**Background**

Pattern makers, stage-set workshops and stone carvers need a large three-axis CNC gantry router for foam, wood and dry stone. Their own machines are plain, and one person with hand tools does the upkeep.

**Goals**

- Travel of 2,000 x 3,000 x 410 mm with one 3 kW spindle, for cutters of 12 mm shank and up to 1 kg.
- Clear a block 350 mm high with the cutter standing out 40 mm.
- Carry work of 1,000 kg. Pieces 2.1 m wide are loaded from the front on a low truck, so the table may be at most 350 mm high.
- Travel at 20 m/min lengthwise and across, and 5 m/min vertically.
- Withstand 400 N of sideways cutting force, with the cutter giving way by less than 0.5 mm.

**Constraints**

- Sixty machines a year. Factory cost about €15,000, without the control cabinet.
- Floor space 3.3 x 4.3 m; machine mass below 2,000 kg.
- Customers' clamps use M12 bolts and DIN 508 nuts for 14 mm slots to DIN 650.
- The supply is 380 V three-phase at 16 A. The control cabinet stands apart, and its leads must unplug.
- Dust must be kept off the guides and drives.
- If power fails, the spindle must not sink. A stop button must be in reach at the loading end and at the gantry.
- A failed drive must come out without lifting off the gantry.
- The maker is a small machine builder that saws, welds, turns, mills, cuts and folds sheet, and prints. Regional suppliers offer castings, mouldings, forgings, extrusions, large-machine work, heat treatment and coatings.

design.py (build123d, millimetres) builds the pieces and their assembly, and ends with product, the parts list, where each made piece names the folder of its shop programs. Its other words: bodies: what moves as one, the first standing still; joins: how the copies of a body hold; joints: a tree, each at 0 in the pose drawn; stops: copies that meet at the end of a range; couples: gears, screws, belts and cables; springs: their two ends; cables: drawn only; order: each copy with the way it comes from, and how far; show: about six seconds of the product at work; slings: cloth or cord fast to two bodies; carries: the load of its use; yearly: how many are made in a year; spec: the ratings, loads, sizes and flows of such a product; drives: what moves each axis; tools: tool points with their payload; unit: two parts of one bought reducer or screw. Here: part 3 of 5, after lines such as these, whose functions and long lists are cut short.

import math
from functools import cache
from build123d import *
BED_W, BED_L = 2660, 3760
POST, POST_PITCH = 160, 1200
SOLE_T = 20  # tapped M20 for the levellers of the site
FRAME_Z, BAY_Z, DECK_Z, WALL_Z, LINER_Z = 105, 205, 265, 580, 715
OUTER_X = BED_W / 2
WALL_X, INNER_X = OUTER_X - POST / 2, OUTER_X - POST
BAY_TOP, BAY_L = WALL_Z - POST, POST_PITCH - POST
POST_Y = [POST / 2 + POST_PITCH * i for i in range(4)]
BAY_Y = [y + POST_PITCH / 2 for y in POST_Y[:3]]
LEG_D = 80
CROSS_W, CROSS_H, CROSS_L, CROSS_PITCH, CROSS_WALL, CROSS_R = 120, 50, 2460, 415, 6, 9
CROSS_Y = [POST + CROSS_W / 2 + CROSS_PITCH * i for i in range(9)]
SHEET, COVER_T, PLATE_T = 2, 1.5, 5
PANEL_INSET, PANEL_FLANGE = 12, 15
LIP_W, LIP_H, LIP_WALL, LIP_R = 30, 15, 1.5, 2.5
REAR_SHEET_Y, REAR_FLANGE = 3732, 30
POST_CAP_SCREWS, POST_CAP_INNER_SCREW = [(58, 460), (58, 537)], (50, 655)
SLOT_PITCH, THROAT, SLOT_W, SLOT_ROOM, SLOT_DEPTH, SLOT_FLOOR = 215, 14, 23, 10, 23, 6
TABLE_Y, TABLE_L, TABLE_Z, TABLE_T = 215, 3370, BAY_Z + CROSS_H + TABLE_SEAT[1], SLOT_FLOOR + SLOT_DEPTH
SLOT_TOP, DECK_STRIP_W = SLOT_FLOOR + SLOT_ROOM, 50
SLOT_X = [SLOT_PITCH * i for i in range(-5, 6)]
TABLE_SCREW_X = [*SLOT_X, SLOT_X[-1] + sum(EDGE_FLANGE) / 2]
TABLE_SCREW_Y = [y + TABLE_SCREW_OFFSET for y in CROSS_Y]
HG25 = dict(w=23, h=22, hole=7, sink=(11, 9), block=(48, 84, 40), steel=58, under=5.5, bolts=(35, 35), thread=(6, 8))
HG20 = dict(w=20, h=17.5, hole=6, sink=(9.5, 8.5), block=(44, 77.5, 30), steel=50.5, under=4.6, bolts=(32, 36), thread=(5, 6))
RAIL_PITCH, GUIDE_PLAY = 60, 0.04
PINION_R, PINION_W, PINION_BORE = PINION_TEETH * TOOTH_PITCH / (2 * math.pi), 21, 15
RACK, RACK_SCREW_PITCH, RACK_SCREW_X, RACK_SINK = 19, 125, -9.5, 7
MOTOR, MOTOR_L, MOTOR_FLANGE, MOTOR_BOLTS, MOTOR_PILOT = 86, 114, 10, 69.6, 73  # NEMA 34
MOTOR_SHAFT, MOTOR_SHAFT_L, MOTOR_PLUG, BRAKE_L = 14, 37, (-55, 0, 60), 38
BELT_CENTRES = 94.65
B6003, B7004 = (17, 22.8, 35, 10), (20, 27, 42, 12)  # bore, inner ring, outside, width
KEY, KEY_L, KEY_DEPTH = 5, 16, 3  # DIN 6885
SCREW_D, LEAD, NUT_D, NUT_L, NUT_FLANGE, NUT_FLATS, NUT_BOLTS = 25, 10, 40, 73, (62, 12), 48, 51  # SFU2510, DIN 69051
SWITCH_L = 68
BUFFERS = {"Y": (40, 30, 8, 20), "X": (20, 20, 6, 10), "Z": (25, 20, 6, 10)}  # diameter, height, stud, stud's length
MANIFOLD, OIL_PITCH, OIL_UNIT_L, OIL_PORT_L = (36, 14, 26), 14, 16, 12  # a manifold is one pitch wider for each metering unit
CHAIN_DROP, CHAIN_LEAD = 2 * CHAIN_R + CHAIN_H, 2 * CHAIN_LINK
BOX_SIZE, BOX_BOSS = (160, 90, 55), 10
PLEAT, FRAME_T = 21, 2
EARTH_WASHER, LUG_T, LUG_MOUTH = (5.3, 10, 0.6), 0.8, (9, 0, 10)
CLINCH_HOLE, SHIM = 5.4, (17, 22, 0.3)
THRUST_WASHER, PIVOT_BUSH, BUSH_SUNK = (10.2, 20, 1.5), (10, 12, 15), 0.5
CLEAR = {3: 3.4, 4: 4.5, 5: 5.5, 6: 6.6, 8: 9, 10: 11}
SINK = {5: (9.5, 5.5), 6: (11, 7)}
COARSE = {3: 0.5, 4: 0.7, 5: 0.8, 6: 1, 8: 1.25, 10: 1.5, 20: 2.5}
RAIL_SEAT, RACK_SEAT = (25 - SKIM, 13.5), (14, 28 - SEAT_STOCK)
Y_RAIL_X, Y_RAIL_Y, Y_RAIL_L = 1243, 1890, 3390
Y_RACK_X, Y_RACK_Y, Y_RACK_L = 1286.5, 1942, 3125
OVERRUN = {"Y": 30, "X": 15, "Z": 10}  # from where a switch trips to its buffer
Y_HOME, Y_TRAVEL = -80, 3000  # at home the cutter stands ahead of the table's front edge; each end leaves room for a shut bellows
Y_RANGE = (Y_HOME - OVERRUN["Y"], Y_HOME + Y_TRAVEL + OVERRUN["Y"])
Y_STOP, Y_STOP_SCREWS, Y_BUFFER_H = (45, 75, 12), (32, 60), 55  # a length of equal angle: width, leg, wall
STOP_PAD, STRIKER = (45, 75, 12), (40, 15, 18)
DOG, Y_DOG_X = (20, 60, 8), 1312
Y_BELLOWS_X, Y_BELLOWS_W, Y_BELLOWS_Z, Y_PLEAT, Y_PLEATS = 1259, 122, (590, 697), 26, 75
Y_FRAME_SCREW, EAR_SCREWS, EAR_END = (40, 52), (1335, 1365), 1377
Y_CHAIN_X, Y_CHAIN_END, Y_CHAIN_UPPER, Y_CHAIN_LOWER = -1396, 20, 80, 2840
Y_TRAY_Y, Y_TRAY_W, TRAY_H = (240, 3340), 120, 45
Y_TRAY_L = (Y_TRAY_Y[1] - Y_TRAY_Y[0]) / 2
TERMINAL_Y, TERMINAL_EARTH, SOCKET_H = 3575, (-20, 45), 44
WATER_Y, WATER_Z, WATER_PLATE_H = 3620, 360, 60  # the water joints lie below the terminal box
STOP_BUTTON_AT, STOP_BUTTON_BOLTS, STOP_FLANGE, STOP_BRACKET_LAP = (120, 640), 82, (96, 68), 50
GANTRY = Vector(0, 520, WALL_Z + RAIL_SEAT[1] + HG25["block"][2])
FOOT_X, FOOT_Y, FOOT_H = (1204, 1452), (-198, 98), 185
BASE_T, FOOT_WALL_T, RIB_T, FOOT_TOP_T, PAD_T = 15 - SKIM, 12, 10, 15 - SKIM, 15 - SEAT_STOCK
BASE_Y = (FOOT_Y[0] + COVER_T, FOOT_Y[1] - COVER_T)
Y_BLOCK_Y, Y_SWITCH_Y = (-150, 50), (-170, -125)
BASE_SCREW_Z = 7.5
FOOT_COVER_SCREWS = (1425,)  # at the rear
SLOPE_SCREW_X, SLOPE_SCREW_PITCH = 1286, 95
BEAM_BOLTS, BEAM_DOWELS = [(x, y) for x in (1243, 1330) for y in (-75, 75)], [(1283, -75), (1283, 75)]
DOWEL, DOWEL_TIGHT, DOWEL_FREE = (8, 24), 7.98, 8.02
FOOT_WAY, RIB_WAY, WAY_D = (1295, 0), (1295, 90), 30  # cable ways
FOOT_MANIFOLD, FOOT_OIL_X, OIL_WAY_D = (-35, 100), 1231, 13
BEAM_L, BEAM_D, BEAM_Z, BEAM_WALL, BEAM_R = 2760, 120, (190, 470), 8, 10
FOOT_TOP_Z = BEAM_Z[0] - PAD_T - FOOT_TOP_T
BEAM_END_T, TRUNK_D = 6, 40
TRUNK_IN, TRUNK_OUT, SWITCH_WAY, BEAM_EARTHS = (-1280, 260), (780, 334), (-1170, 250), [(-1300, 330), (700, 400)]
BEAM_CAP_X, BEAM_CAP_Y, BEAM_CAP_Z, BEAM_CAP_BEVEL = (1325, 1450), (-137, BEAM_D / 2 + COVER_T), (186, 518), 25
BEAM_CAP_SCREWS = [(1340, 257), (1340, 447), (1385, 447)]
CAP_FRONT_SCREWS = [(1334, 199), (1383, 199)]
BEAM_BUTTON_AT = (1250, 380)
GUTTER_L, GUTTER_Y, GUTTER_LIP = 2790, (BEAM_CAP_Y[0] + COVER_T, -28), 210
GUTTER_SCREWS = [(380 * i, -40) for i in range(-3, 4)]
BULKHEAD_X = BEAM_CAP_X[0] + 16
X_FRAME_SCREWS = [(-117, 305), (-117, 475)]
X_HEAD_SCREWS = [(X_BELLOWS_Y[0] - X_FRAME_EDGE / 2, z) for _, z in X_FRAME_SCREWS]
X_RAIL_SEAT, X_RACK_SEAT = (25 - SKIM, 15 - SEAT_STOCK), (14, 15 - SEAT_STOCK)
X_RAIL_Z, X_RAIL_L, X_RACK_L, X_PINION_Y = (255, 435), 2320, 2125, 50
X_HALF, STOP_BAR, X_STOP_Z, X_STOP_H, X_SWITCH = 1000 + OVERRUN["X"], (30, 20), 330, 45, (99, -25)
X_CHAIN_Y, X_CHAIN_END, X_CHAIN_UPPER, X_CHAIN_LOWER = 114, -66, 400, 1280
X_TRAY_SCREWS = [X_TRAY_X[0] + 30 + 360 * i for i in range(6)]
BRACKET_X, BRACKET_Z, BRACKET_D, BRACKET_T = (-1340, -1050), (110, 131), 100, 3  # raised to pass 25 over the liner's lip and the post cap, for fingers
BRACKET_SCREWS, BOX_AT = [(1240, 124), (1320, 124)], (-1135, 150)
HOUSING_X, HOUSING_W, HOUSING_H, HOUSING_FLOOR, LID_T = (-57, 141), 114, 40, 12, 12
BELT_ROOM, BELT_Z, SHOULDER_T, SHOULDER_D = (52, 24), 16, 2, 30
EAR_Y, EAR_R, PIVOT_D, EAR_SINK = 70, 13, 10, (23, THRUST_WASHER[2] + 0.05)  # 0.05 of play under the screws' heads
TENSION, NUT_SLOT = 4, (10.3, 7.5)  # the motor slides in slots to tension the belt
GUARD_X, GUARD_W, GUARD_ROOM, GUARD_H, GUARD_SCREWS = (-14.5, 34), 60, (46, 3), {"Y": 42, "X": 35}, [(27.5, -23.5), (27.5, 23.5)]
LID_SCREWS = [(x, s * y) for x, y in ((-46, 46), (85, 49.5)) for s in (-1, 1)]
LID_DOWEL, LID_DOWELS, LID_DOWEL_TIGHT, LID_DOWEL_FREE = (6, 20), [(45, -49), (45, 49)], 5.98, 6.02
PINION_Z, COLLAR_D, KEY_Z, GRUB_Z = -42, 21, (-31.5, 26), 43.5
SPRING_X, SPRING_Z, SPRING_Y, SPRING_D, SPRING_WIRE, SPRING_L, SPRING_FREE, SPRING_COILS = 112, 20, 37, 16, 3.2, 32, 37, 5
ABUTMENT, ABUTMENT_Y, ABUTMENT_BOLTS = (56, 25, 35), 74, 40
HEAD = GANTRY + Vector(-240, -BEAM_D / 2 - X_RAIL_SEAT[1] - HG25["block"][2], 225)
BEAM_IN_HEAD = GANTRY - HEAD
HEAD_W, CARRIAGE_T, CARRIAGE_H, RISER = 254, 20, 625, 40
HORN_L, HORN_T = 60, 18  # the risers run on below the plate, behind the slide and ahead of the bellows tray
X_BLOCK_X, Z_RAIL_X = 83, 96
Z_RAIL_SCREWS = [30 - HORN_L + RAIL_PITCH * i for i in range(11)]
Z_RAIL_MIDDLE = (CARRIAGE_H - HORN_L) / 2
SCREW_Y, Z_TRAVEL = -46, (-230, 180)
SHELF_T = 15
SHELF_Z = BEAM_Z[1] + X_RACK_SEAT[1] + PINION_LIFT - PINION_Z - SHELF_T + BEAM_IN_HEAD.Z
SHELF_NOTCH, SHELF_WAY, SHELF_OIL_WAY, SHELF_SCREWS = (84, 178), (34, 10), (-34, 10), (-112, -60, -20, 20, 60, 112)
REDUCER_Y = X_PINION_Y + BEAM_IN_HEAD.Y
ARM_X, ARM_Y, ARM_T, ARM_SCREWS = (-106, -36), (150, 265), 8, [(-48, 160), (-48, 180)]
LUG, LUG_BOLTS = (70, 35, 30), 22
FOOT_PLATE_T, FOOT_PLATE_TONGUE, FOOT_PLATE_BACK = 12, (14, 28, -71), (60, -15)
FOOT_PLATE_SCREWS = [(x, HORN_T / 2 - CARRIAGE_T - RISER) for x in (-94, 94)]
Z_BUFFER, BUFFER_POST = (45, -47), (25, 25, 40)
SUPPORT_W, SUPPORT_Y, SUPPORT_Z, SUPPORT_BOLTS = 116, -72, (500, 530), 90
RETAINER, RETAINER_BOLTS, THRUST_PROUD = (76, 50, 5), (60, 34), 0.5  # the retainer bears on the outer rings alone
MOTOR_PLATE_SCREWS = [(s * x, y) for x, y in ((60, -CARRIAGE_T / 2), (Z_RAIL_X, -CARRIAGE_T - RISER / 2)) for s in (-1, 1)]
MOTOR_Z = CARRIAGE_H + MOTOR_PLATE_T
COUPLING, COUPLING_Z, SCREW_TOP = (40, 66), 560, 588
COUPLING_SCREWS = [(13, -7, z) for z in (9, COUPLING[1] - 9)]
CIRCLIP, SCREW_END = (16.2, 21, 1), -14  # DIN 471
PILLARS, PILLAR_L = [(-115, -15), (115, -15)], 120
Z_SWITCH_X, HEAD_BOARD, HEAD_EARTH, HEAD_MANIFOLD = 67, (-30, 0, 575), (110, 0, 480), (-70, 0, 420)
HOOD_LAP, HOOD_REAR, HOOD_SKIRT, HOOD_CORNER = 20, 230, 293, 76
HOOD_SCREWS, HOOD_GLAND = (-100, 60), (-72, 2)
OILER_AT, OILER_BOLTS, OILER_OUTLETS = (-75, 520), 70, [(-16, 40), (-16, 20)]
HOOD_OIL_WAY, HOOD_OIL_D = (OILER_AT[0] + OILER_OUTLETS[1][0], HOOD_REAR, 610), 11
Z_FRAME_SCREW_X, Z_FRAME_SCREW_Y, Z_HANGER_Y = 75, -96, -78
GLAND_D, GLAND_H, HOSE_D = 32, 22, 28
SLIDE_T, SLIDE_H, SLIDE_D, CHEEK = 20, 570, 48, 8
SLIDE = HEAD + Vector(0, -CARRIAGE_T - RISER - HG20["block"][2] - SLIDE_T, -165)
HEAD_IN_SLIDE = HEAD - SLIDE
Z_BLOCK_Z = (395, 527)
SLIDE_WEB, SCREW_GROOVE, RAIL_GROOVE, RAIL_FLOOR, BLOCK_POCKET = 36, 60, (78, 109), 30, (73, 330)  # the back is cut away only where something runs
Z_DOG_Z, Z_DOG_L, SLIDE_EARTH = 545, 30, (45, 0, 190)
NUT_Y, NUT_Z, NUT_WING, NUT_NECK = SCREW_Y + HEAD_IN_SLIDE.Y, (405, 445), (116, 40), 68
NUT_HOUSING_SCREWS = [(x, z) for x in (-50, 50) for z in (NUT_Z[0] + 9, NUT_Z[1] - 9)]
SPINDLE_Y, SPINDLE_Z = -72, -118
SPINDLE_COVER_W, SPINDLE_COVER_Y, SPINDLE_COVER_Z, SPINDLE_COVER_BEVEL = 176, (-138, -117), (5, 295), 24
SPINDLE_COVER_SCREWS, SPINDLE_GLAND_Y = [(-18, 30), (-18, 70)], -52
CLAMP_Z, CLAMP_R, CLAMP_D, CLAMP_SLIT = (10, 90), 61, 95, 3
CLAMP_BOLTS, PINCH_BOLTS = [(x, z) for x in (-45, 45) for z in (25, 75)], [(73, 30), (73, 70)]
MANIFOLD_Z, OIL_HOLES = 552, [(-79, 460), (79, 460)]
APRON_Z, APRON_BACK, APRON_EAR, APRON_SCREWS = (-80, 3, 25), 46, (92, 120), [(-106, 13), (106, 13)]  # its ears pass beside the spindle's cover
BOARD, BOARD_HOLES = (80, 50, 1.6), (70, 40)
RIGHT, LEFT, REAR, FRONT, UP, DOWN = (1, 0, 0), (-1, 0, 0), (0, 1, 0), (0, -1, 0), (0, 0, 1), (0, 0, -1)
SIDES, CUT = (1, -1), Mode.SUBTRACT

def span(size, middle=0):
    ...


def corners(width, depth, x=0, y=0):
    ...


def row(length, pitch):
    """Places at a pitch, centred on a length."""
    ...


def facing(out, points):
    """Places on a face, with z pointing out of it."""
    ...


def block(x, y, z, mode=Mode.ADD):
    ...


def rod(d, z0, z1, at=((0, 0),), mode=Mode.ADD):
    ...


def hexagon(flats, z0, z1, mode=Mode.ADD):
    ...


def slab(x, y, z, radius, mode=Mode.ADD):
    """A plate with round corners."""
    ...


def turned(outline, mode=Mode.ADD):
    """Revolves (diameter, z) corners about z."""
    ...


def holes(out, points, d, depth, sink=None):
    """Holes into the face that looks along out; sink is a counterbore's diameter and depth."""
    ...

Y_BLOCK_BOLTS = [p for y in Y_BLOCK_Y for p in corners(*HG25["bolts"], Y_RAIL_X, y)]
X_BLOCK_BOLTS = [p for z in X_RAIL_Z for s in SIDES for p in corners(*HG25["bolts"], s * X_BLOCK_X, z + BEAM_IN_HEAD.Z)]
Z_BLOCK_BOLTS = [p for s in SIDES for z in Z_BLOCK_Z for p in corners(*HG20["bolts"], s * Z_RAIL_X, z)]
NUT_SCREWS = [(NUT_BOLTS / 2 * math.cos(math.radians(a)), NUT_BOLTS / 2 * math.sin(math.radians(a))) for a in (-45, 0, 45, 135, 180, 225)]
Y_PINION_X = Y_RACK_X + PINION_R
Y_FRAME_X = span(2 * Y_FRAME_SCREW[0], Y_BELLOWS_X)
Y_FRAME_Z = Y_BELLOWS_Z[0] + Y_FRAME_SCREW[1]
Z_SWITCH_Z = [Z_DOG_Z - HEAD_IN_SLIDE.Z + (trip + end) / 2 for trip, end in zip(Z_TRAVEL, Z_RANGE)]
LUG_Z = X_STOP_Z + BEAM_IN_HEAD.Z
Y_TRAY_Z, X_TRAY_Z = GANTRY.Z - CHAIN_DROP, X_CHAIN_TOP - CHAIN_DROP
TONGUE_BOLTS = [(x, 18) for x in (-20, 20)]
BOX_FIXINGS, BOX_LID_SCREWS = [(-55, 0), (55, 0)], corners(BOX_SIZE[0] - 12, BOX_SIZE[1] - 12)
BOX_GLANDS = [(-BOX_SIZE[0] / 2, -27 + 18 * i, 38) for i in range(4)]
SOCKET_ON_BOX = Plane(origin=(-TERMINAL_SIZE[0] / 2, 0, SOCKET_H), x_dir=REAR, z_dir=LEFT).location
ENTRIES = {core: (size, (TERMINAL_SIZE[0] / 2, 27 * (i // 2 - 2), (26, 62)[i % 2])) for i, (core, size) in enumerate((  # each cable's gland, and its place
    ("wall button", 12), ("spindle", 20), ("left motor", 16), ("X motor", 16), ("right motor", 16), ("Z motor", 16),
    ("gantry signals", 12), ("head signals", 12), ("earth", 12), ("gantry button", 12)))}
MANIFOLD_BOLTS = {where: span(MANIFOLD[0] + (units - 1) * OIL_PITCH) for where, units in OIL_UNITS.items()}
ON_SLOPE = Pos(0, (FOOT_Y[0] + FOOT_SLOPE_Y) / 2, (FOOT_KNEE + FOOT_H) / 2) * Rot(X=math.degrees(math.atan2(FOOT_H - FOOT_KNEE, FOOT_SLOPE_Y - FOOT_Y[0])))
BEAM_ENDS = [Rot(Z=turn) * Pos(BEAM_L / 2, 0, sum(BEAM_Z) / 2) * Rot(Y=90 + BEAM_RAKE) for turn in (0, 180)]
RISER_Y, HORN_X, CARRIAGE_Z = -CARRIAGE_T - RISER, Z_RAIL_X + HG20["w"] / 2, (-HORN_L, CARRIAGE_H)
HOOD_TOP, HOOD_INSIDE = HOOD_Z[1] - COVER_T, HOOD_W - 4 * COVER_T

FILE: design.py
def make_earth_lug():
    x, y, top = LUG_MOUTH
    with BuildPart() as part:
        rod(EARTH_WASHER[1], 0, LUG_T)
        block((0, x), span(5), (0, LUG_T))
        rod(5.6, 0, top, [(x, y)])
        rod(4.2, 3, top, [(x, y)], CUT)
        rod(EARTH_WASHER[0], 0, LUG_T, mode=CUT)
    return part.part


def make_water_coupling():
    with BuildPart() as part:
        rod(12, -14, 22)
        hexagon(17, 0, 6)
        rod(6, -14, 22, mode=CUT)
    return part.part


def make_stop_station():
    with BuildPart() as part:
        slab(*map(span, STOP_FLANGE), (0, 3), 6)
        slab(span(68), span(68), (3, 52), 6)
        turned([(0, 52), (24, 52), (24, 68), (40, 68), (40, 76), (30, 81), (0, 82)])
        rod(CLEAR[5], 0, 3, [(x, 0) for x in span(STOP_BUTTON_BOLTS)], CUT)
    return part.part


# ================================================================ standard parts
def buffer(d, high, stud, long):
    with BuildPart() as part:
        turned([(0, -long), (stud, -long), (stud, 0), (d, 0), (d, high - 2), (d - 4, high), (0, high)])
    return part.part


def dowel(d, length):
    with BuildPart() as part:
        rod(d, 0, length)
        chamfer(part.edges().filter_by(GeomType.CIRCLE), d / 10)
    return part.part


def make_liner_nut():
    with BuildPart() as part:
        turned([(4, -0.9), (CLINCH_HOLE, -0.9), (CLINCH_HOLE, 0), (7.9, 0), (7.9, 2), (4, 2)])
    return part.part


def make_circlip():
    with BuildPart() as part:
        rod(CIRCLIP[1], 0, CIRCLIP[2])
        rod(CIRCLIP[0], 0, CIRCLIP[2], mode=CUT)
        block((0, CIRCLIP[1]), span(3), (0, CIRCLIP[2]), CUT)
    return part.part


def make_hood_pillar():
    with BuildPart() as part:
        hexagon(10, 0, PILLAR_L)
        rod(5, -10, 0)
        holes(UP, [(0, 0, PILLAR_L)], 5, 12)
    return part.part


def make_pivot_screw():
    with BuildPart() as part:
        turned([(0, 7), (15, 7), (16, 6.5), (16, 0), (PIVOT_D - 0.03, 0), (PIVOT_D - 0.03, -HOUSING_H), (8, -HOUSING_H), (8, -HOUSING_H - 13), (0, -HOUSING_H - 13)])
        hexagon(5, 3, 7, CUT)
    return part.part


@cache
def ring(bore, outside, width):
    with BuildPart() as part:
        turned([(bore, 0), (outside, 0), (outside, width), (bore, width)])
    return part.part


def inner_ring(size):
    return ring(size[0], size[1], size[3])


def outer_ring(size):
    return ring(size[1] + 0.1, size[2], size[3])


@cache
def nut(d, flats, height, insert=0):
    with BuildPart() as part:
        hexagon(flats, 0, height)
        rod(0.9 * flats, 0, height + insert)
        rod(d, 0, height + insert, mode=CUT)
    return part.part


@cache
def screw(name):
    """A socket screw by its name, such as ISO4762 M6x20."""
    standard, size = name.split(" M")
    d, length = map(int, size.split("x"))
    tip = [(d, 0.6 - length), (d - 1.2, -length), (0, -length)]
    if standard == "ISO4762":
        head, key = {3: (5.5, 2.5), 4: (7, 3), 5: (8.5, 4), 6: (10, 5), 8: (13, 6), 10: (16, 8)}[d]
        top, outline = d, [(0.9 * head, d), (head, 0.9 * d), (head, 0), (d, 0)]
    elif standard == "ISO7380":
        top, key = 0.55 * d, d / 2 + 0.5
        outline = [(0.8 * d, top), (1.7 * d, 0.4 * top), (1.9 * d, 0.15 * top), (1.9 * d, 0), (d, 0)]
    elif standard == "ISO10642":
        top, key, outline = 0, 4, [(2.24 * d, 0), (d, -0.62 * d)]
    else:
        top, key, outline = 0, d / 2, [(d, 0)]
    with BuildPart() as part:
        turned([(0, top), *outline, *tip])
        hexagon(key, top - 0.6 * key, top, CUT)
    return part.part


# ================================================================ parts list: what each piece is, where its copies sit, what they move with
PIECES, PLACES, BODIES = {}, {}, {}
STEEL, DC01, ALU = "mild steel S235", "steel DC01", "aluminium 6061-T6"
WHITE, RED, GREY, BLACK = "#ecedee paint", "#cc1f2d paint", "#a09f9c paint", "#1c1c1e paint"
HALF_TURN = Rot(Z=180)
WALLS = (Location(), HALF_TURN)
REDUCERS = {  # name: the body that carries it, its place, the side on which its spring presses
    "right": ("gantry", Pos(GANTRY) * Pos(Y_PINION_X, 0, BASE_T), 1),
    "left": ("gantry", Pos(GANTRY) * HALF_TURN * Pos(Y_PINION_X, 0, BASE_T), 1),
    "X": ("carriage", Pos(HEAD) * Pos(0, REDUCER_Y, SHELF_Z + SHELF_T) * Rot(Z=-90), -1)}
MESHES = [("right", "Y", 1, 1), ("left", "Y", 2, -1), ("X", "X", 1, -1)]  # reducer, axis, rack, the way that its pinion turns
MOTOR_AT = Pos(BELT_CENTRES, 0, HOUSING_H + LID_T)
SPINDLE_AT = Pos(0, SPINDLE_Y, SPINDLE_Z)
BOX = Pos(*BOX_AT, BRACKET_Z[0] + BRACKET_T)
GANTRY_BOARD_AT, HEAD_BOARD_AT = BOX * Pos(Z=BOX_BOSS), Pos(HEAD_BOARD) * Rot(X=-90) * Pos(Z=BOX_BOSS)
on_left_wall = lambda out, y, z: Plane(origin=(-OUTER_X - out, y, z), x_dir=FRONT, z_dir=LEFT).location
TERMINAL_AT = on_left_wall(0, TERMINAL_Y, WALL_Z - POST / 2)
SOCKET_AT = TERMINAL_AT * SOCKET_ON_BOX
WALL_BUTTON, BEAM_BUTTON = on_left_wall(PLATE_T, *STOP_BUTTON_AT), Pos(BEAM_BUTTON_AT[0], BEAM_D / 2, BEAM_BUTTON_AT[1]) * Rot(X=-90)
MANIFOLD_AT = {"slide": [Pos(Z=MANIFOLD_Z)], "head": [Pos(HEAD_MANIFOLD) * HALF_TURN],
               "foot": [Pos(s * (FOOT_X[0] + FOOT_WALL_T), *FOOT_MANIFOLD) * Rot(Z=s * 90) for s in SIDES]}


def enter(name, entry, lots):
    PIECES[name] = entry
    for body, places in lots:
        for place in places:
            PLACES.setdefault(name, []).append(place)
            BODIES.setdefault(body, []).append(f"{name}-{len(PLACES[name])}")


def made(name, material, finish, *lots):
    enter(name, {"folder": name.lower().replace(" ", "_"), "material": material, "finish": finish}, lots)


def bought(name, sold_as, *lots, **more):
    enter(name, {"bought": sold_as, **more}, lots)


def on(body, datum):
    return lambda *places: (body, [datum * place for place in places])


def within(places, points):
    return [place * Pos(p) for place in places for p in points]


def level(points, z):
    return [Pos(x, y, z) for x, y in points]


def thread(male, d, z0, z1, at=((0, 0),), pitch=None):
    return [{"male": male, "d": d, "pitch": pitch or COARSE[d], "from": [*p, z0], "to": [*p, z1]} for p in at]


def copies(part, name):
    return [place * part for place in PLACES[name]]


def screws(name):
    return copies(screw(PIECES[name]["bought"]), name)


bed, gantry, head, slide = on("bed", Location()), on("gantry", Pos(GANTRY)), on("carriage", Pos(HEAD)), on("slide", Pos(SLIDE))
z_screw, rotor = on("ball screw", Pos(HEAD) * Pos(Y=SCREW_Y)), on("spindle shaft", Pos(SLIDE) * SPINDLE_AT)
BED_ENDS = [Pos(Y=BED_L / 2) * turn * Pos(Y=-BED_L / 2) for turn in WALLS]
BED_SIDES = [Pos(Y=BED_L / 2) * turn for turn in WALLS]

# bed
POST_AT = [Pos(s * WALL_X, y) for s in SIDES for y in POST_Y]
LEG_AT = [Pos(Y=LEG_D / 2), Pos(Y=BED_L - LEG_D / 2), *[Pos(Y=y) * Rot(Z=90) for y in POST_Y[1:3]]]
made("Post sole", STEEL, WHITE, bed(*POST_AT))
made("Post", STEEL, WHITE, bed(*within(POST_AT, [(0, 0, (SOLE_T + BAY_TOP) / 2)])))
made("Leg sole", STEEL, WHITE, bed(*LEG_AT))
made("Middle leg", STEEL, WHITE, bed(*within(LEG_AT, [(0, 0, (SOLE_T + FRAME_Z) / 2)])))
made("End beam", STEEL, WHITE, bed(*within(BED_ENDS, [(0, POST / 2, (FRAME_Z + DECK_Z) / 2)])))
made("Side beam", STEEL, WHITE, bed(*[Pos(s * WALL_X, y, (FRAME_Z + BAY_Z) / 2) for s in SIDES for y in BAY_Y]))
made("Spine", STEEL, WHITE, bed(Pos(0, BED_L / 2, (FRAME_Z + BAY_Z) / 2)))
made("Cross member", STEEL, WHITE, bed(*[Pos(0, y, BAY_Z + CROSS_H / 2) for y in CROSS_Y]))
made("Table seat", STEEL, WHITE, bed(*[Pos(0, y, BAY_Z + CROSS_H) for y in TABLE_SCREW_Y]))
made("Deck strip", STEEL, WHITE, bed(Pos(0, POST + DECK_STRIP_W / 2, BAY_Z + CROSS_H)))
made("Right wall beam", STEEL, WHITE, bed(Pos(WALL_X, BED_L / 2, WALL_Z - POST / 2)))
made("Left wall beam", STEEL, WHITE, bed(Pos(-WALL_X, BED_L / 2, WALL_Z - POST / 2)))
made("Side panel", DC01, "#a8202b paint", bed(*within(BED_SIDES, [(OUTER_X - PANEL_INSET, y - BED_L / 2, BAY_Z) for y in BAY_Y])))
made("Wall end", STEEL, BLACK, bed(*within(BED_SIDES, [(WALL_X, y, BAY_TOP) for y in span(BED_L + PLATE_T)])))
made("Liner", DC01, WHITE, bed(*within(BED_SIDES, [(INNER_X, 0, DECK_Z)])))
bought("Liner nut", "CLINCH M4", bed(*[end * p for s in SIDES for end, t in zip(BED_ENDS, (s, -s)) for p in facing((t, 0, 0), [(t * INNER_X, *POST_CAP_INNER_SCREW)])]))
made("Liner lip", STEEL, WHITE, bed(*within(BED_SIDES, [(INNER_X + LIP_W / 2, 0, LINER_Z - LIP_H / 2)])))
made("Rear sheet", DC01, WHITE, bed(Pos(0, REAR_SHEET_Y, DECK_Z)))
made("Y chain tray", DC01, WHITE, bed(*[Pos(-OUTER_X, Y_TRAY_Y[0] + i * Y_TRAY_L, Y_TRAY_Z) for i in range(2)]))
made("Water plate", STEEL, WHITE, bed(Pos(-OUTER_X, WATER_Y, WATER_Z)))
made("Button bracket", STEEL, WHITE, bed(WALL_BUTTON))
made("Right post cap", DC01, RED, bed(*within(BED_ENDS, [(WALL_X, 0, 0)])))
made("Left post cap", DC01, RED, bed(*within(BED_ENDS, [(-WALL_X, 0, 0)])))
bought("Post cap screw", "ISO7380 M5x8", bed(*[end * p for end in BED_ENDS for s in SIDES for p in facing((s, 0, 0), [(s * (OUTER_X + COVER_T), *q) for q in POST_CAP_SCREWS])]), finish="zinc steel")
bought("Inner cap screw", "ISO7380 M4x6", bed(*[end * p for end in BED_ENDS for s in SIDES for p in facing((-s, 0, 0), [(s * (INNER_X - SHEET - COVER_T), *POST_CAP_INNER_SCREW)])]))

# table
made("Left table strip", "aluminium 6063-T6", GREY, bed(Pos(SLOT_X[0] - SLOT_PITCH, TABLE_Y, TABLE_Z)))
made("Table strip", "aluminium 6063-T6", GREY, bed(*[Pos(x, TABLE_Y, TABLE_Z) for x in SLOT_X[:-1]]))
made("Right table strip", "aluminium 6063-T6", GREY, bed(Pos(SLOT_X[-1], TABLE_Y, TABLE_Z)))
bought("Table screw", "ISO10642 M6x16", bed(*[Pos(x, y, TABLE_Z + SLOT_FLOOR) for x in TABLE_SCREW_X for y in TABLE_SCREW_Y]))


# ways
def ways(axis, size, rails, blocks, screws, screw_name, grams):
    unit = f"linear guide HGH{size['block'][2] // 2 + 5}CA, {axis} axis"
    (d, depth), top = size["thread"], size["block"][2]
    bought(f"{axis} rail", unit, rails, material="steel", finish="steel")
    bought(f"{axis} block", unit, blocks, material="steel", finish="steel", grams=grams, threads=thread(False, d, top, top - depth, corners(*size["bolts"])))
    bought(f"{axis} rail screw", screw_name, (rails[0], within(rails[1], [(0, y, size["h"] - size["sink"][1]) for y in screws])))


def racks(axis, lot, length, seat_height):
    body, places = lot
    made(f"{axis} rack seat", STEEL, WHITE, (body, within(places, [(RACK_SCREW_X, 0, -RACK / 2 - seat_height)])))
    bought(f"{axis} rack", RACK_SET + axis, lot, material="steel", finish="blackened steel")
    bought(f"{axis} rack screw", "ISO4762 M6x20", (body, within(places, [(RACK_SCREW_X, y, RACK / 2 - RACK_SINK) for y in row(length, RACK_SCREW_PITCH)])))


RACK_SET = "helical rack and hardened pinion, module 1.5, 24 teeth, axis "
ON_BEAM, ON_RISER = Plane(origin=(0, 0, 0), x_dir=DOWN, z_dir=FRONT).location, Rot(X=90)
made("Y rail seat", STEEL, WHITE, bed(*[Pos(0, Y_RAIL_Y, WALL_Z) * turn * Pos(X=-Y_RAIL_X) for turn in WALLS[::-1]]))
ways("Y", HG25, bed(*[Pos(s * Y_RAIL_X, Y_RAIL_Y, WALL_Z + RAIL_SEAT[1]) for s in SIDES]),
     gantry(*[Pos(s * Y_RAIL_X, y, -HG25["block"][2]) for s in SIDES for y in Y_BLOCK_Y]), row(Y_RAIL_L, RAIL_PITCH), "ISO4762 M6x25", 510)

racks("Y", bed(*[Pos(0, Y_RACK_Y, WALL_Z + RACK_SEAT[1] + RACK / 2) * turn * Pos(X=Y_RACK_X) for turn in WALLS]), Y_RACK_L, RACK_SEAT[1])
made("X rail seat", STEEL, WHITE, gantry(*[Pos(0, -BEAM_D / 2, z) * ON_BEAM for z in X_RAIL_Z]))
ways("X", HG25, gantry(*[Pos(0, -BEAM_D / 2 - X_RAIL_SEAT[1], z) * ON_BEAM for z in X_RAIL_Z]),
     head(*[Pos(s * X_BLOCK_X, HG25["block"][2], z + BEAM_IN_HEAD.Z) * ON_BEAM for z in X_RAIL_Z for s in SIDES]), row(X_RAIL_L, RAIL_PITCH), "ISO4762 M6x22", 510)
racks("X", gantry(Pos(0, X_PINION_Y - PINION_R, BEAM_Z[1] + X_RACK_SEAT[1] + RACK / 2) * Rot(Z=90)), X_RACK_L, X_RACK_SEAT[1])
ways("Z", HG20, head(*[Pos(s * Z_RAIL_X, RISER_Y, Z_RAIL_MIDDLE) * ON_RISER for s in SIDES]),
     slide(*[Pos(s * Z_RAIL_X, SLIDE_T + HG20["block"][2], z) * ON_RISER for s in SIDES for z in Z_BLOCK_Z]), [z - Z_RAIL_MIDDLE for z in Z_RAIL_SCREWS], "ISO4762 M5x20", 300)

# stops and switches
Y_STOP_AT = [Pos(s * WALL_X, GANTRY.Y + end + travel, WALL_Z + STOP_PAD[2]) * turn * Pos(Y=BUFFERS["Y"][1]) for s in SIDES for end, travel, turn in zip(BASE_Y, Y_RANGE, WALLS[::-1])]
Y_DOG_Y = (Y_HOME - DOG[1] / 2, Y_HOME + Y_TRAVEL + DOG[1] / 2)  # a dog keeps its switch tripped until the buffer is squashed
Y_SWITCHES = [(Y_DOG_X, Y_SWITCH_Y[0], Y_DOG_Y[0]), (-Y_DOG_X, Y_SWITCH_Y[0], Y_DOG_Y[0]), (-Y_DOG_X, Y_SWITCH_Y[1], Y_DOG_Y[1])]
X_SWITCHES = [(s * X_SWITCH[0], X_SWITCH[1] + BEAM_IN_HEAD.Y) for s in SIDES]
LUG_AT, SWITCH_GAP = Pos(0, LUG[1] / 2, LUG_Z), 2
Y_SWITCH_Z, X_SWITCH_Z = WALL_Z + DOG[2] + SWITCH_GAP - GANTRY.Z, BEAM_Z[1] + DOG[2] + SWITCH_GAP + BEAM_IN_HEAD.Z
Z_SWITCH_Y = SLIDE_WEB + Z_DOG_L + 6 + SWITCH_GAP - HEAD_IN_SLIDE.Y
made("Stop pad", STEEL, WHITE, bed(*within(Y_STOP_AT, [(0, 0, -STOP_PAD[2])])))
made("Y stop", STEEL, WHITE, bed(*Y_STOP_AT))
bought("Y stop screw", "ISO4762 M8x22", bed(*within(Y_STOP_AT, [(0, y, Y_STOP[2]) for y in Y_STOP_SCREWS])))
made("X stop", STEEL, WHITE, gantry(*[Pos(s * (X_HALF + LUG[0] / 2 + BUFFERS["X"][1] + STOP_BAR[1] / 2), -BEAM_D / 2, X_STOP_Z) * ON_BEAM for s in SIDES]))
made("Switch dog", STEEL, WHITE, bed(*[Pos(x, GANTRY.Y + y + travel, WALL_Z) for x, y, travel in Y_SWITCHES]),
     gantry(*[Pos(s * (X_HALF - OVERRUN["X"] + X_SWITCH[0] + DOG[1] / 2), X_SWITCH[1], BEAM_Z[1]) * Rot(Z=90) for s in SIDES]))
for axis, lot in (("Y", bed(*[p * Pos(Z=Y_BUFFER_H) * Rot(X=90) for p in Y_STOP_AT])),
                  ("X", head(*[LUG_AT * Rot(Y=s * 90) * Pos(Z=LUG[0] / 2) for s in SIDES])),
                  ("Z", head(Pos(*Z_BUFFER, BUFFER_POST[2] - HORN_L), *facing(DOWN, [(*Z_BUFFER, SUPPORT_Z[0])])))):
    across, high, stud, long = BUFFERS[axis]
    bought(f"{axis} buffer", f"rubber buffer {across} x {high} with M{stud} stud, {axis} axis", lot, material="rubber NR", finish="black rubber",
           grams={"Y": 70, "X": 14, "Z": 20}[axis], threads=thread(True, stud, 0, -long))
bought("Limit switch", "inductive switch M12 x 1, 4 mm range, 24 V 10 mA, NPN, normally closed", gantry(*[Pos(x, y, Y_SWITCH_Z) for x, y, _ in Y_SWITCHES]),
       head(*level(X_SWITCHES, X_SWITCH_Z), *facing(REAR, [(Z_SWITCH_X, Z_SWITCH_Y, z) for z in Z_SWITCH_Z])),
       material="brass", finish="chrome", grams=35, threads=thread(True, 12, SWITCH_L, 2, pitch=1))
bought("Switch nut", "ISO4035 M12x1", gantry(*[Pos(x, y, BASE_T) for x, y, _ in Y_SWITCHES]),
       head(*level(X_SWITCHES, SHELF_Z + SHELF_T), *facing(REAR, [(Z_SWITCH_X, 0, z) for z in Z_SWITCH_Z])))

# feet and beam
made("Right foot base", STEEL, WHITE, gantry(Location()))
made("Left foot base", STEEL, WHITE, gantry(Location()))
made("Foot wall", STEEL, WHITE, gantry(*[Pos(X=s * (FOOT_X[0] + FOOT_WALL_T / 2)) for s in SIDES]))
made("Foot rib", STEEL, WHITE, gantry(*within(WALLS, [(0, s * (BASE_Y[1] - RIB_T / 2), 0) for s in SIDES])))
made("Foot top", STEEL, WHITE, gantry(*within(WALLS, [(0, 0, FOOT_TOP_Z)])))
made("Cover stay", STEEL, WHITE, gantry(*within([ON_SLOPE], [(s * SLOPE_SCREW_X, 0, -COVER_T) for s in SIDES])))
made("Foot striker", STEEL, WHITE, gantry(*[Pos(s * WALL_X, BASE_Y[0], BASE_T) for s in SIDES]))
bought("Y block screw", "ISO4762 M6x22", gantry(*[Pos(s * x, y, BASE_T) for s in SIDES for x, y in Y_BLOCK_BOLTS]))
made("Right foot cover", DC01, RED, gantry(Location()))
made("Left foot cover", DC01, RED, gantry(Location()))
made("Foot cover side", DC01, RED, gantry(*[Pos(X=s * (FOOT_X[1] - COVER_T / 2)) for s in SIDES]))
bought("Foot cover screw", "ISO7380 M5x10", gantry(*facing(REAR, [(s * x, FOOT_Y[1], BASE_SCREW_Z) for s in SIDES for x in FOOT_COVER_SCREWS])))
bought("Slope screw", "ISO7380 M4x8", gantry(*within([ON_SLOPE], [(s * x, 0, 0) for s in SIDES for x in span(SLOPE_SCREW_PITCH, SLOPE_SCREW_X)])), finish="zinc steel")
made("Beam", STEEL, WHITE, gantry(Location()))
made("Beam pad", STEEL, WHITE, gantry(*within(WALLS, [(0, 0, BEAM_Z[0] - PAD_T)])))
made("Beam diaphragm", STEEL, WHITE, gantry(*within(BEAM_ENDS, [(0, 0, BEAM_END_T / 2)])))
made("Bellows bulkhead", STEEL, WHITE, gantry(*[Pos(X=s * (BULKHEAD_X + PLATE_T / 2)) for s in SIDES]))
bought("Beam screw", "ISO4762 M10x25", gantry(*[Pos(s * x, y, BEAM_Z[0]) for s in SIDES for x, y in BEAM_BOLTS]))
bought("Beam dowel", "ISO2338 8x24", gantry(*level(BEAM_DOWELS, BEAM_Z[0] - DOWEL[1])))  # the right foot is the master; the left finds its place on its rail
made("Right beam cap", DC01, RED, gantry(Pos(BEAM_CAP_X[0], 0, sum(BEAM_CAP_Z) / 2)))
made("Left beam cap", DC01, RED, gantry(Pos(-BEAM_CAP_X[0], 0, sum(BEAM_CAP_Z) / 2)))
bought("Beam cap screw", "ISO7380 M5x10", gantry(*facing(REAR, [(s * x, BEAM_CAP_Y[1], z) for s in SIDES for x, z in BEAM_CAP_SCREWS])))
made("Bellows tray", DC01, RED, gantry(Pos(Z=BEAM_Z[0])))
bought("Tray nut", "CLINCH M4", gantry(*facing(REAR, [(s * x, GUTTER_Y[0] + COVER_T, z) for s in SIDES for x, z in CAP_FRONT_SCREWS])))
bought("Cap front screw", "ISO7380 M4x5", gantry(*facing(FRONT, [(s * x, BEAM_CAP_Y[0], z) for s in SIDES for x, z in CAP_FRONT_SCREWS])), finish="zinc steel")
bought("Bellows tray screw", "ISO7380 M5x10", gantry(*facing(DOWN, [(*p, BEAM_Z[0] - COVER_T) for p in GUTTER_SCREWS])))
made("X chain tray", DC01, WHITE, gantry(Pos(0, BEAM_D / 2, X_TRAY_Z)))
bought("Chain tray screw", "ISO7380 M5x10", gantry(*facing(REAR, [(x, BEAM_D / 2 + SHEET, X_TRAY_Z + TRAY_H) for x in X_TRAY_SCREWS])))
RUBBER = dict(material="rubber EPDM", finish="black rubber")
bought("Beam grommet", "rubber grommet for a 40 hole", gantry(*facing(REAR, [(x, BEAM_D / 2, z) for x, z in (TRUNK_IN, TRUNK_OUT, SWITCH_WAY)])), **RUBBER)
bought("Rib grommet", "rubber grommet for a 30 hole in 10 plate", gantry(*facing(REAR, [(s * RIB_WAY[0], RIB_T - BASE_Y[1], RIB_WAY[1]) for s in SIDES])), **RUBBER)
bought("Foot grommet", "rubber grommet for a 30 hole in 15 plate", gantry(*facing(DOWN, [(s * FOOT_WAY[0], FOOT_WAY[1], FOOT_TOP_Z) for s in SIDES])), **RUBBER)


# reducers; every screw of the drives and guides is set with medium thread locker
def reducers(*places, turning="reducer", sprung=False):
    """The same places in all three; turning names what they swing or go round with, sprung puts them on the spring's side."""
    spring_side = lambda side: Pos(X=SPRING_X) * WALLS[side < 0] if sprung else Location()
    return [(f"{name} {turning}" if turning else body, [at * spring_side(side) * p for p in places]) for name, (body, at, side) in REDUCERS.items()]


STEPPER, BEARING_AT = "stepper motor NEMA 34, 86 x 114, 8.5 N m, 70 V 6 A", (Pos(Z=SHOULDER_T), Pos(Z=HOUSING_H))
SHAFT_ENDS = [*facing(UP, [(0, 0, HOUSING_H + B6003[3])]), *facing(DOWN, [(0, 0, PINION_Z)])]
BRONZE = dict(material="phosphor bronze", finish="bronze")
made("Reducer housing", ALU, "aluminium", *reducers(Location()))
made("Reducer lid", ALU, "aluminium", *reducers(Pos(Z=HOUSING_H)))
bought("Lid dowel", "ISO2338 6x20", *reducers(*level(LID_DOWELS, HOUSING_H - LID_DOWEL[1] / 2)))
bought("Lid screw", "ISO4762 M6x25", *reducers(*level(LID_SCREWS, HOUSING_H + LID_T)))
made("Pinion shaft", "steel C45", "blackened steel", *reducers(Location(), turning="pinion"))
bought("Bearing outer ring", "BEARING 6003", *reducers(*BEARING_AT), head(Pos(0, SCREW_Y, -HORN_L - B6003[3])))
bought("Bearing inner ring", "BEARING 6003", *reducers(*BEARING_AT, turning="pinion"), z_screw(Pos(Z=-HORN_L - B6003[3])))
bought("Key", "parallel key DIN 6885 A 5 x 5 x 16", *reducers(*[Pos(d / 2 - KEY_DEPTH, 0, z) for d, z in zip((PINION_BORE, B6003[0]), KEY_Z)], turning="pinion"), material="steel")
bought("Y pinion", RACK_SET + "Y", *reducers(Pos(Z=PINION_Z), turning="pinion")[:2], material="steel", finish="steel")
bought("X pinion", RACK_SET + "X", *reducers(Pos(Z=PINION_Z), turning="pinion")[2:], material="steel", finish="steel")
bought("Shaft washer", "washer DIN 440 R 6.6", *reducers(*SHAFT_ENDS, turning="pinion"), material="steel", finish="zinc steel")
bought("Shaft screw", "ISO4762 M6x12", *reducers(*within(SHAFT_ENDS, [(0, 0, 2)]), turning="pinion"))
bought("Large pulley", "timing pulley HTD 5M, 60 teeth, bore 17 keyed", *reducers(Location(), turning="pinion"), material="aluminium", finish="aluminium")
bought("Bearing shim", "shim ring 17 x 22 x 0.3", *reducers(Pos(Z=HOUSING_H - SHIM[2]), turning="pinion"), material="steel")  # picked from 0.1 to 0.5 for no end play
bought("Small pulley", "timing pulley HTD 5M, 20 teeth, bore 14 keyed", *reducers(Pos(X=BELT_CENTRES), turning="rotor"), material="aluminium", finish="aluminium",
       threads=[{"male": False, "d": 5, "pitch": COARSE[5], "from": [-14, 0, GRUB_Z], "to": [-MOTOR_SHAFT / 2, 0, GRUB_Z]}])
bought("Pulley set screw", "ISO4026 M5x6", *reducers(*facing(LEFT, [(BELT_CENTRES - MOTOR_SHAFT / 2 - 6, 0, GRUB_Z)]), turning="rotor"))
bought("Belt", "timing belt HTD 400-5M-20", *reducers(Pos(Z=BELT_Z)), material="rubber CR", finish="black rubber")
bought("Stepper", STEPPER, *reducers(MOTOR_AT), material="steel", finish=BLACK, grams=2700)
bought("Stepper rotor", STEPPER, *reducers(MOTOR_AT, turning="rotor"), material="steel", finish="steel", grams=1000)
bought("Motor screw", "ISO4762 M6x20", *reducers(*within([MOTOR_AT], [(*p, MOTOR_FLANGE) for p in corners(MOTOR_BOLTS, MOTOR_BOLTS)])),
       head(*level(corners(MOTOR_BOLTS, MOTOR_BOLTS, 0, SCREW_Y), MOTOR_Z + MOTOR_FLANGE)))
bought("Motor nut", "ISO4032 M6", *reducers(*facing(DOWN, [(*p, HOUSING_H + NUT_SLOT[1]) for p in corners(MOTOR_BOLTS, MOTOR_BOLTS, BELT_CENTRES)])))
bought("Pivot bush", "PTFE-lined bronze bush 10 x 12 x 15", *reducers(*within([*facing(DOWN, [(0, EAR_Y, 0)]), Pos(0, EAR_Y, HOUSING_H - EAR_SINK[1])], [(0, 0, -PIVOT_BUSH[2] - BUSH_SUNK)])), **BRONZE)
bought("Pivot washer", "PTFE-lined bronze thrust washer 10 x 20 x 1.5", *reducers(*[Pos(0, s * EAR_Y, HOUSING_H - EAR_SINK[1]) for s in SIDES], turning=None), **BRONZE)
bought("Pivot screw", "shoulder screw ISO 7379 10 x 40, M8", *reducers(*[Pos(0, s * EAR_Y, HOUSING_H) for s in SIDES], turning=None),
       material="steel", finish="blackened steel", threads=thread(True, 8, -HOUSING_H, -HOUSING_H - 13))
made("Mesh spring", "spring steel", "steel", *reducers(*facing(REAR, [(0, SPRING_Y, SPRING_Z)]), turning=None, sprung=True))
made("Spring block", STEEL, "zinc steel", *reducers(Pos(Y=ABUTMENT_Y), turning=None, sprung=True))
bought("Spring block screw", "ISO4762 M6x45", *reducers(*[Pos(x, ABUTMENT_Y, ABUTMENT[2]) for x in span(ABUTMENT_BOLTS)], turning=None, sprung=True))
bought("Preload screw", "ISO4026 M20x16", *reducers(*facing(REAR, [(0, SPRING_Y + SPRING_L + 16, SPRING_Z)]), turning=None, sprung=True))
for axis, length, (body, places) in (("Y", 50, gantry(*within(WALLS, [(Y_PINION_X, 0, 0)]))), ("X", 45, head(Pos(0, REDUCER_Y, SHELF_Z) * Rot(Z=90)))):
    made(f"{axis} pinion guard", ALU, BLACK, (body, places))
    bought(f"{axis} guard screw", f"ISO4762 M5x{length}", (body, [at * p for at in places for p in facing(DOWN, [(*q, -GUARD_H[axis]) for q in GUARD_SCREWS])]))

# carriage and Z drive
BALL_SCREW, THRUST_PAIR = "ball screw SFU2510 with nut", "angular-contact ball bearing 7004 AC"
BRAKE_STEPPER = "stepper motor NEMA 34, 86 x 76, 4.5 N m, 70 V 4 A, with 24 V spring brake of 4 N m"
Z_MOTOR_AT, THRUST_Z = Pos(Z=MOTOR_Z) * Rot(Z=-90), [SUPPORT_Z[1] - n * B7004[3] for n in (2, 1)]
made("Carriage plate", ALU, BLACK, head(Location()))
bought("X block screw", "ISO4762 M6x20", head(*facing(FRONT, [(x, SINK[6][1] - CARRIAGE_T, z) for x, z in X_BLOCK_BOLTS])))
made("Stop lug", ALU, "aluminium", head(LUG_AT))
made("Motor shelf", ALU, "aluminium", head(Pos(Z=SHELF_Z)))
bought("Shelf screw", "ISO4762 M6x30", head(*facing(FRONT, [(x, SINK[6][1] - CARRIAGE_T, SHELF_Z + SHELF_T / 2) for x in SHELF_SCREWS])))
bought("Lug screw", "ISO4762 M6x30", head(*facing(FRONT, [(x, SINK[6][1] - CARRIAGE_T, LUG_Z) for x in span(LUG_BOLTS)])))
made("Chain arm", STEEL, BLACK, head(Pos(Z=SHELF_Z)))
bought("Chain arm screw", "ISO4762 M6x20", head(*facing(DOWN, [(*p, SHELF_Z - ARM_T) for p in ARM_SCREWS])))
made("Lower bearing plate", ALU, BLACK, head(Pos(Z=-HORN_L)))
bought("Bearing plate screw", "ISO4762 M8x25", head(*facing(DOWN, [(*p, -HORN_L - FOOT_PLATE_T) for p in FOOT_PLATE_SCREWS])))
made("Buffer post", ALU, "aluminium", head(Pos(*Z_BUFFER, -HORN_L)))
bought("Buffer post screw", "ISO4762 M6x25", head(*facing(DOWN, [(*Z_BUFFER, -HORN_L - FOOT_PLATE_T)])))
made("Upper bearing block", ALU, "aluminium", head(Pos(Z=SUPPORT_Z[0])))
bought("Bearing block screw", "ISO4762 M8x35", head(*facing(REAR, [(x, 0, sum(SUPPORT_Z) / 2) for x in span(SUPPORT_BOLTS)])))
bought("Thrust bearing outer ring", THRUST_PAIR, head(*[Pos(0, SCREW_Y, z) for z in THRUST_Z]), material="steel", finish="steel", grams=45)
bought("Thrust bearing inner ring", THRUST_PAIR, z_screw(*[Pos(Z=z) for z in THRUST_Z]), material="steel", finish="steel", grams=22)
made("Bearing retainer", STEEL, "zinc steel", head(Pos(0, SCREW_Y, SUPPORT_Z[1])))
bought("Retainer screw", "ISO4762 M5x16", head(*level(corners(*RETAINER_BOLTS, 0, SCREW_Y), SUPPORT_Z[1] + RETAINER[2])))
bought("Ball screw", BALL_SCREW, z_screw(Location()), material="steel", finish="steel", threads=thread(True, 20, SUPPORT_Z[1] + 18, SUPPORT_Z[1], pitch=1))
bought("Ball nut", BALL_SCREW, slide(Pos(0, NUT_Y, NUT_Z[1])), material="steel", finish="steel", grams=560)
bought("Bearing locknut", "bearing locknut M20 x 1", z_screw(Pos(Z=SUPPORT_Z[1])), material="steel", finish="blackened steel", threads=thread(False, 20, 0, 14, pitch=1))
bought("Coupling", "jaw coupling D40 L66 with clamping hubs, 14 x 14", z_screw(Pos(Z=COUPLING_Z)), material="aluminium", finish="aluminium", grams=170,
       threads=[{"male": False, "d": 5, "pitch": COARSE[5], "from": [x, 1, z], "to": [x, 13, z]} for x, _, z in COUPLING_SCREWS])
bought("Coupling screw", "ISO4762 M5x16", z_screw(*[Pos(Z=COUPLING_Z) * p for p in facing(FRONT, COUPLING_SCREWS)]))
bought("Circlip", "circlip DIN 471 17 x 1", z_screw(Pos(Z=-HORN_L - B6003[3] - CIRCLIP[2])), material="spring steel", finish="blackened steel", flexible=True)
made("Motor plate", ALU, "aluminium", head(Pos(Z=CARRIAGE_H)))
bought("Motor plate screw", "ISO4762 M6x30", head(*level(MOTOR_PLATE_SCREWS, MOTOR_Z)))
bought("Brake stepper", BRAKE_STEPPER, head(Pos(Y=SCREW_Y) * Z_MOTOR_AT), material="steel", finish=BLACK, grams=2500)
bought("Brake stepper rotor", BRAKE_STEPPER, z_screw(Z_MOTOR_AT), material="steel", finish="steel", grams=650)

# hood
made("Hood front", DC01, RED, head(Location()))
made("Hood back", DC01, RED, head(Location()))
made("Hood side", DC01, RED, head(*[Pos(X=s * (HOOD_INSIDE + COVER_T) / 2) for s in SIDES]))
bought("Hood pillar", "hexagon spacer M5 x 120, male and female", head(*level(PILLARS, MOTOR_Z)), material="steel", finish="zinc steel",
       threads=thread(True, 5, 0, -10) + thread(False, 5, PILLAR_L, PILLAR_L - 12))
bought("Hood screw", "ISO7380 M5x10", head(*level(PILLARS, HOOD_TOP), *facing(REAR, [(x, HOOD_REAR, SHELF_Z + SHELF_T / 2) for x in HOOD_SCREWS])))
bought("Hand oiler", "hand oiler, 0.18 l", head(Pos(OILER_AT[0], HOOD_REAR, OILER_AT[1])), material="aluminium", finish="#d8c68a plastic", grams=450)
bought("Oiler screw", "ISO7380 M5x12", head(*facing(REAR, [(x, HOOD_REAR + 4, OILER_AT[1]) for x in span(OILER_BOLTS, OILER_AT[0])])))
bought("Oiler nut", "ISO7040 M5", head(*facing(FRONT, [(x, HOOD_REAR - COVER_T, OILER_AT[1]) for x in span(OILER_BOLTS, OILER_AT[0])])))
HOOD_GLAND_AT, COVER_GLAND_AT = Pos(*HOOD_GLAND, HOOD_TOP), Pos(0, SPINDLE_GLAND_Y, SPINDLE_COVER_Z[1])
UNDER_COVER = Pos(Z=-COVER_T) * Rot(X=180)
bought("Hose gland", "conduit gland M32 for 28 hose", slide(COVER_GLAND_AT), head(HOOD_GLAND_AT), material="PA6", finish="black plastic", threads=thread(True, GLAND_D, 0, -10, pitch=1.5))
bought("Hose gland nut", "gland nut M32 x 1.5", slide(COVER_GLAND_AT * UNDER_COVER), head(HOOD_GLAND_AT * UNDER_COVER),
       material="PA6", finish="black plastic", threads=thread(False, GLAND_D, 0, 6, pitch=1.5))
bought("Hood grommet", "rubber grommet for an 11 hole", head(*facing(REAR, [HOOD_OIL_WAY])), **RUBBER)

# slide and spindle
SPINDLE = "spindle motor 380 V 3 kW, water-cooled, 100 body, 24000 rpm, ER25"
made("Slide", ALU, "#d4d6d8 paint", slide(Location()))
bought("Z block screw", "ISO4762 M5x20", slide(*facing(FRONT, [(x, SINK[5][1], z) for x, z in Z_BLOCK_BOLTS])), finish="blackened steel")
made("Nut housing", ALU, "aluminium", slide(Pos(0, NUT_Y, NUT_Z[0])))
bought("Nut housing screw", "ISO4762 M6x50", slide(*facing(REAR, [(x, SLIDE_WEB + NUT_WING[1], z) for x, z in NUT_HOUSING_SCREWS])))
bought("Nut flange screw", "ISO4762 M6x25", slide(*[Pos(x, NUT_Y + y, NUT_Z[1] + NUT_FLANGE[1]) for x, y in NUT_SCREWS]))
made("Z dog", "free-cutting steel 11SMnPb30", "zinc steel", slide(*facing(REAR, [(Z_SWITCH_X, SLIDE_WEB, Z_DOG_Z)])))
bought("Z dog screw", "ISO4762 M6x40", slide(*facing(REAR, [(Z_SWITCH_X, SLIDE_WEB + Z_DOG_L, Z_DOG_Z)])))
made("Spindle clamp", ALU, "aluminium", slide(Location()))
bought("Clamp screw", "ISO4762 M8x35", slide(*facing(REAR, [(x, SLIDE_T, z) for x, z in CLAMP_BOLTS])))
bought("Pinch screw", "ISO4762 M8x40", slide(*facing(FRONT, [(x, -CLAMP_D, z) for x, z in PINCH_BOLTS])))
made("Slide apron", DC01, "#d4d6d8 paint", slide(Location()))
bought("Apron screw", "ISO7380 M5x10", slide(*facing(FRONT, [(x, -COVER_T, z) for x, z in APRON_SCREWS])))
bought("Spindle", SPINDLE, slide(SPINDLE_AT), material="stainless steel", finish="stainless steel", grams=7500)
bought("Spindle shaft", SPINDLE, rotor(Location()), material="steel", finish="steel", grams=2200, threads=thread(True, 32, -6, -22, pitch=1.5))
bought("Collet", "collet ER25, 12 bore", rotor(Location()), material="steel", finish="steel")
bought("Collet nut", "collet nut ER25 UM", rotor(Location()), material="steel", finish="blackened steel", threads=thread(False, 32, -9, -23, pitch=1.5))
made("Spindle cover", DC01, RED, slide(Location()))
bought("Spindle cover screw", "ISO7380 M5x10", slide(*[p for s in SIDES for p in facing((s, 0, 0), [(s * SPINDLE_COVER_W / 2, *q) for q in SPINDLE_COVER_SCREWS])]), finish=RED)

# oil: one metering unit for each X and Y block and each pinion, one for each side of the slide
BRASS = dict(material="brass", finish="brass")
bought("Oil manifold", "oil manifold with two metering units", slide(*MANIFOLD_AT["slide"]), **BRASS)
bought("Head oil manifold", "oil manifold with five metering units", head(*MANIFOLD_AT["head"]), **BRASS)
bought("Foot oil manifold", "oil manifold with three metering units", gantry(*MANIFOLD_AT["foot"]), **BRASS)
bought("Manifold screw", "ISO4762 M5x25", *[body(*[at * p for at in MANIFOLD_AT[where] for p in facing(FRONT, [(x, -MANIFOLD[1], 0) for x in MANIFOLD_BOLTS[where]])])
                                            for where, body in (("foot", gantry), ("head", head), ("slide", slide))], finish="blackened steel")
bought("Oil banjo", "banjo fitting M6 for 4 oil tubes", slide(*[p for out, y in ((FRONT, 0), (REAR, SLIDE_T)) for p in facing(out, [(x, y, z) for x, z in OIL_HOLES])]),
       threads=thread(True, 6, 0, -8), **BRASS)

# bellows
FABRIC = dict(material="fabric", finish="#1b1b1d fabric", flexible=True)
y_section = lambda y: [Pos(s * Y_BELLOWS_X, y, Y_BELLOWS_Z[0]) * Rot(X=90) for s in SIDES]
y_frames = lambda *ys: [Pos(0, y - FRAME_T / 2, Y_BELLOWS_Z[0]) * turn * Pos(Y_BELLOWS_X, FRAME_T / 2) * Rot(X=90) for y in ys for turn in WALLS]
x_plane = lambda *xs: [Plane.YZ.offset(x).location for x in xs]
y_frame_screws = lambda out, y: facing(out, [(s * x, y, Y_FRAME_Z) for s in SIDES for x in Y_FRAME_X])
x_frame_screws = lambda x, points: [p for s in SIDES for p in facing((s, 0, 0), [(s * x, *q) for q in points])]
FOOT_FRONT, FOOT_REAR = (GANTRY.Y + y for y in FOOT_Y)
made("Y bellows frame", DC01, BLACK, bed(*y_frames(FRAME_T, BED_L)))
made("Y foot frame", DC01, "zinc steel", ("gantry", y_frames(FOOT_FRONT, FOOT_REAR + FRAME_T)))
bought("Y frame screw", "ISO7380 M4x8", bed(*y_frame_screws(FRONT, -PLATE_T), *y_frame_screws(REAR, BED_L + PLATE_T)))
bought("Foot frame screw", "ISO7380 M5x12", gantry(*[p * Pos(Z=FRAME_T) for out, y in zip((FRONT, REAR), FOOT_Y)
                                                     for p in facing(out, [(s * x, y, BASE_SCREW_Z) for s in SIDES for x in EAR_SCREWS])]), finish="zinc steel")
bought("Front Y bellows", "pleated bellows 122 x 107, 75 folds 26 deep, with stiffeners, 188 to 3300 long, front", ("gantry", y_section(FOOT_FRONT - FRAME_T)), grams=900, **FABRIC)
bought("Rear Y bellows", "pleated bellows 122 x 107, 75 folds 26 deep, with stiffeners, 188 to 3300 long, rear", ("gantry", y_section(BED_L - FRAME_T)), grams=900, **FABRIC)
beside_head = on("carriage", Pos(GANTRY) * Pos(X=HEAD.X))
made("X bellows frame", DC01, BLACK, gantry(*x_plane(BULKHEAD_X - FRAME_T, -BULKHEAD_X)))
made("X head frame", DC01, BLACK, beside_head(*x_plane(HEAD_W / 2, -HEAD_W / 2 - FRAME_T)))
bought("X frame screw", "ISO7380 M4x8", gantry(*x_frame_screws(BULKHEAD_X + PLATE_T, X_FRAME_SCREWS)), beside_head(*x_frame_screws(HEAD_W / 2 + FRAME_T, X_HEAD_SCREWS)))
bought("Right X bellows", "pleated bellows 321 x 82, 64 folds, right", beside_head(*x_plane(HEAD_W / 2 + FRAME_T)), grams=800, **FABRIC)
bought("Left X bellows", "pleated bellows 321 x 82, 64 folds, left", beside_head(*x_plane(FRAME_T - BULKHEAD_X - HEAD.X)), grams=800, **FABRIC)
made("Z bellows frame", DC01, BLACK, slide(Pos(0, HEAD_IN_SLIDE.Y, SLIDE_H)))
made("Z bellows hanger", DC01, BLACK, head(Pos(Z=MOTOR_Z)))
bought("Z frame screw", "ISO7380 M4x8", slide(*[Pos(s * Z_FRAME_SCREW_X, Z_FRAME_SCREW_Y + HEAD_IN_SLIDE.Y, SLIDE_H + FRAME_T) for s in SIDES]),
       head(*[Pos(s * Z_FRAME_SCREW_X, Z_HANGER_Y, MOTOR_Z + FRAME_T) for s in SIDES]))
bought("Z bellows", "pleated bellows 244 wide, 12 folds", slide(Pos(0, HEAD_IN_SLIDE.Y, SLIDE_H + FRAME_T)), grams=80, **FABRIC)

# drag chains and electrics
NYLON = dict(material="PA6-GF30", finish="black plastic")
Y_BOW_AT = Pos(GANTRY) * Pos(Y_CHAIN_X, Y_CHAIN_END - Y_CHAIN_UPPER, -CHAIN_DROP)
X_BOW_AT = Pos(GANTRY) * Pos(HEAD.X + X_CHAIN_END - X_CHAIN_UPPER, X_CHAIN_Y, X_TRAY_Z) * Rot(Z=-90)
CHAINS = {"Y": ("bed", "gantry", Y_BOW_AT, Y_CHAIN_LOWER, Y_CHAIN_UPPER), "X": ("gantry", "carriage", X_BOW_AT, X_CHAIN_LOWER, X_CHAIN_UPPER)}
for axis, (fixed, moving, at, lower, upper) in CHAINS.items():
    bought(f"{axis} chain run", f"drag chain 25 x 77 R75, {axis} axis", (fixed, [at * Pos(Y=-CHAIN_LEAD)]), **NYLON)
    bought(f"{axis} chain bow", f"drag chain 25 x 77 R75, {axis} axis", (moving, [at]), **NYLON)
    bought(f"{axis} anchor screw", "ISO4762 M6x16", (fixed, within([at], [(x, lower + y, 4) for x, y in TONGUE_BOLTS])))
    bought(f"{axis} anchor nut", "ISO7040 M6", on(fixed, at)(*facing(DOWN, [(x, lower + y, -SHEET) for x, y in TONGUE_BOLTS])))
    bought(f"{axis} chain screw", f"ISO4762 M6x{16 if axis == 'Y' else 10}", on(moving, at)(*facing(DOWN, [(x, upper + y, CHAIN_DROP - 4) for x, y in TONGUE_BOLTS])))
bought("Junction box", "junction box 160 x 90 x 58", gantry(BOX), material="ABS", finish="black plastic",
       threads=thread(False, 4, BOX_SIZE[2], BOX_SIZE[2] - 10, BOX_LID_SCREWS) + thread(False, 3, BOX_BOSS, BOX_BOSS - 8, corners(*BOARD_HOLES))
       + [{"male": False, "d": 12, "pitch": 1.5, "from": [x, y, z], "to": [x + 4, y, z]} for x, y, z in BOX_GLANDS])
bought("Junction box lid", "lid for junction box 160 x 90", gantry(BOX * Pos(Z=BOX_SIZE[2])), material="ABS", finish="black plastic")
bought("Box screw", "ISO7380 M5x14", gantry(*within([BOX], [(*p, 3) for p in BOX_FIXINGS])))
bought("Box nut", "ISO7040 M5", gantry(*[BOX * p for p in facing(DOWN, [(*q, -BRACKET_T) for q in BOX_FIXINGS])]))
bought("Box lid screw", "ISO7380 M4x12", gantry(*within([BOX], [(*p, BOX_SIZE[2] + 3) for p in BOX_LID_SCREWS])))
entries = lambda size: bed(*[TERMINAL_AT * p for p in facing(RIGHT, [at for d, at in ENTRIES.values() if d == size])])
bought("Cable gland", "GLAND M12", gantry(*[BOX * p for p in facing(LEFT, BOX_GLANDS)]), entries(12))
bought("Motor gland", "GLAND M16", entries(16))
bought("Spindle gland", "cable gland M20 x 1.5 for cables of 6 to 12", entries(20), material="PA6", finish="black plastic", threads=thread(True, 20, 0, -8, pitch=1.5))
made("Box bracket", DC01, WHITE, gantry(Pos(Y=FOOT_Y[1])))
bought("Bracket screw", "ISO7380 M5x12", gantry(*facing(REAR, [(-x, FOOT_Y[1] + BRACKET_T, z) for x, z in BRACKET_SCREWS])))

made("Sensor board", "FR4", "green plastic", gantry(GANTRY_BOARD_AT), head(HEAD_BOARD_AT))
bought("Board spacer", "nylon spacer 3.2 x 6 x 10", head(*within([HEAD_BOARD_AT], [(*p, -BOX_BOSS) for p in corners(*BOARD_HOLES)])), material="PA6", finish="white plastic")
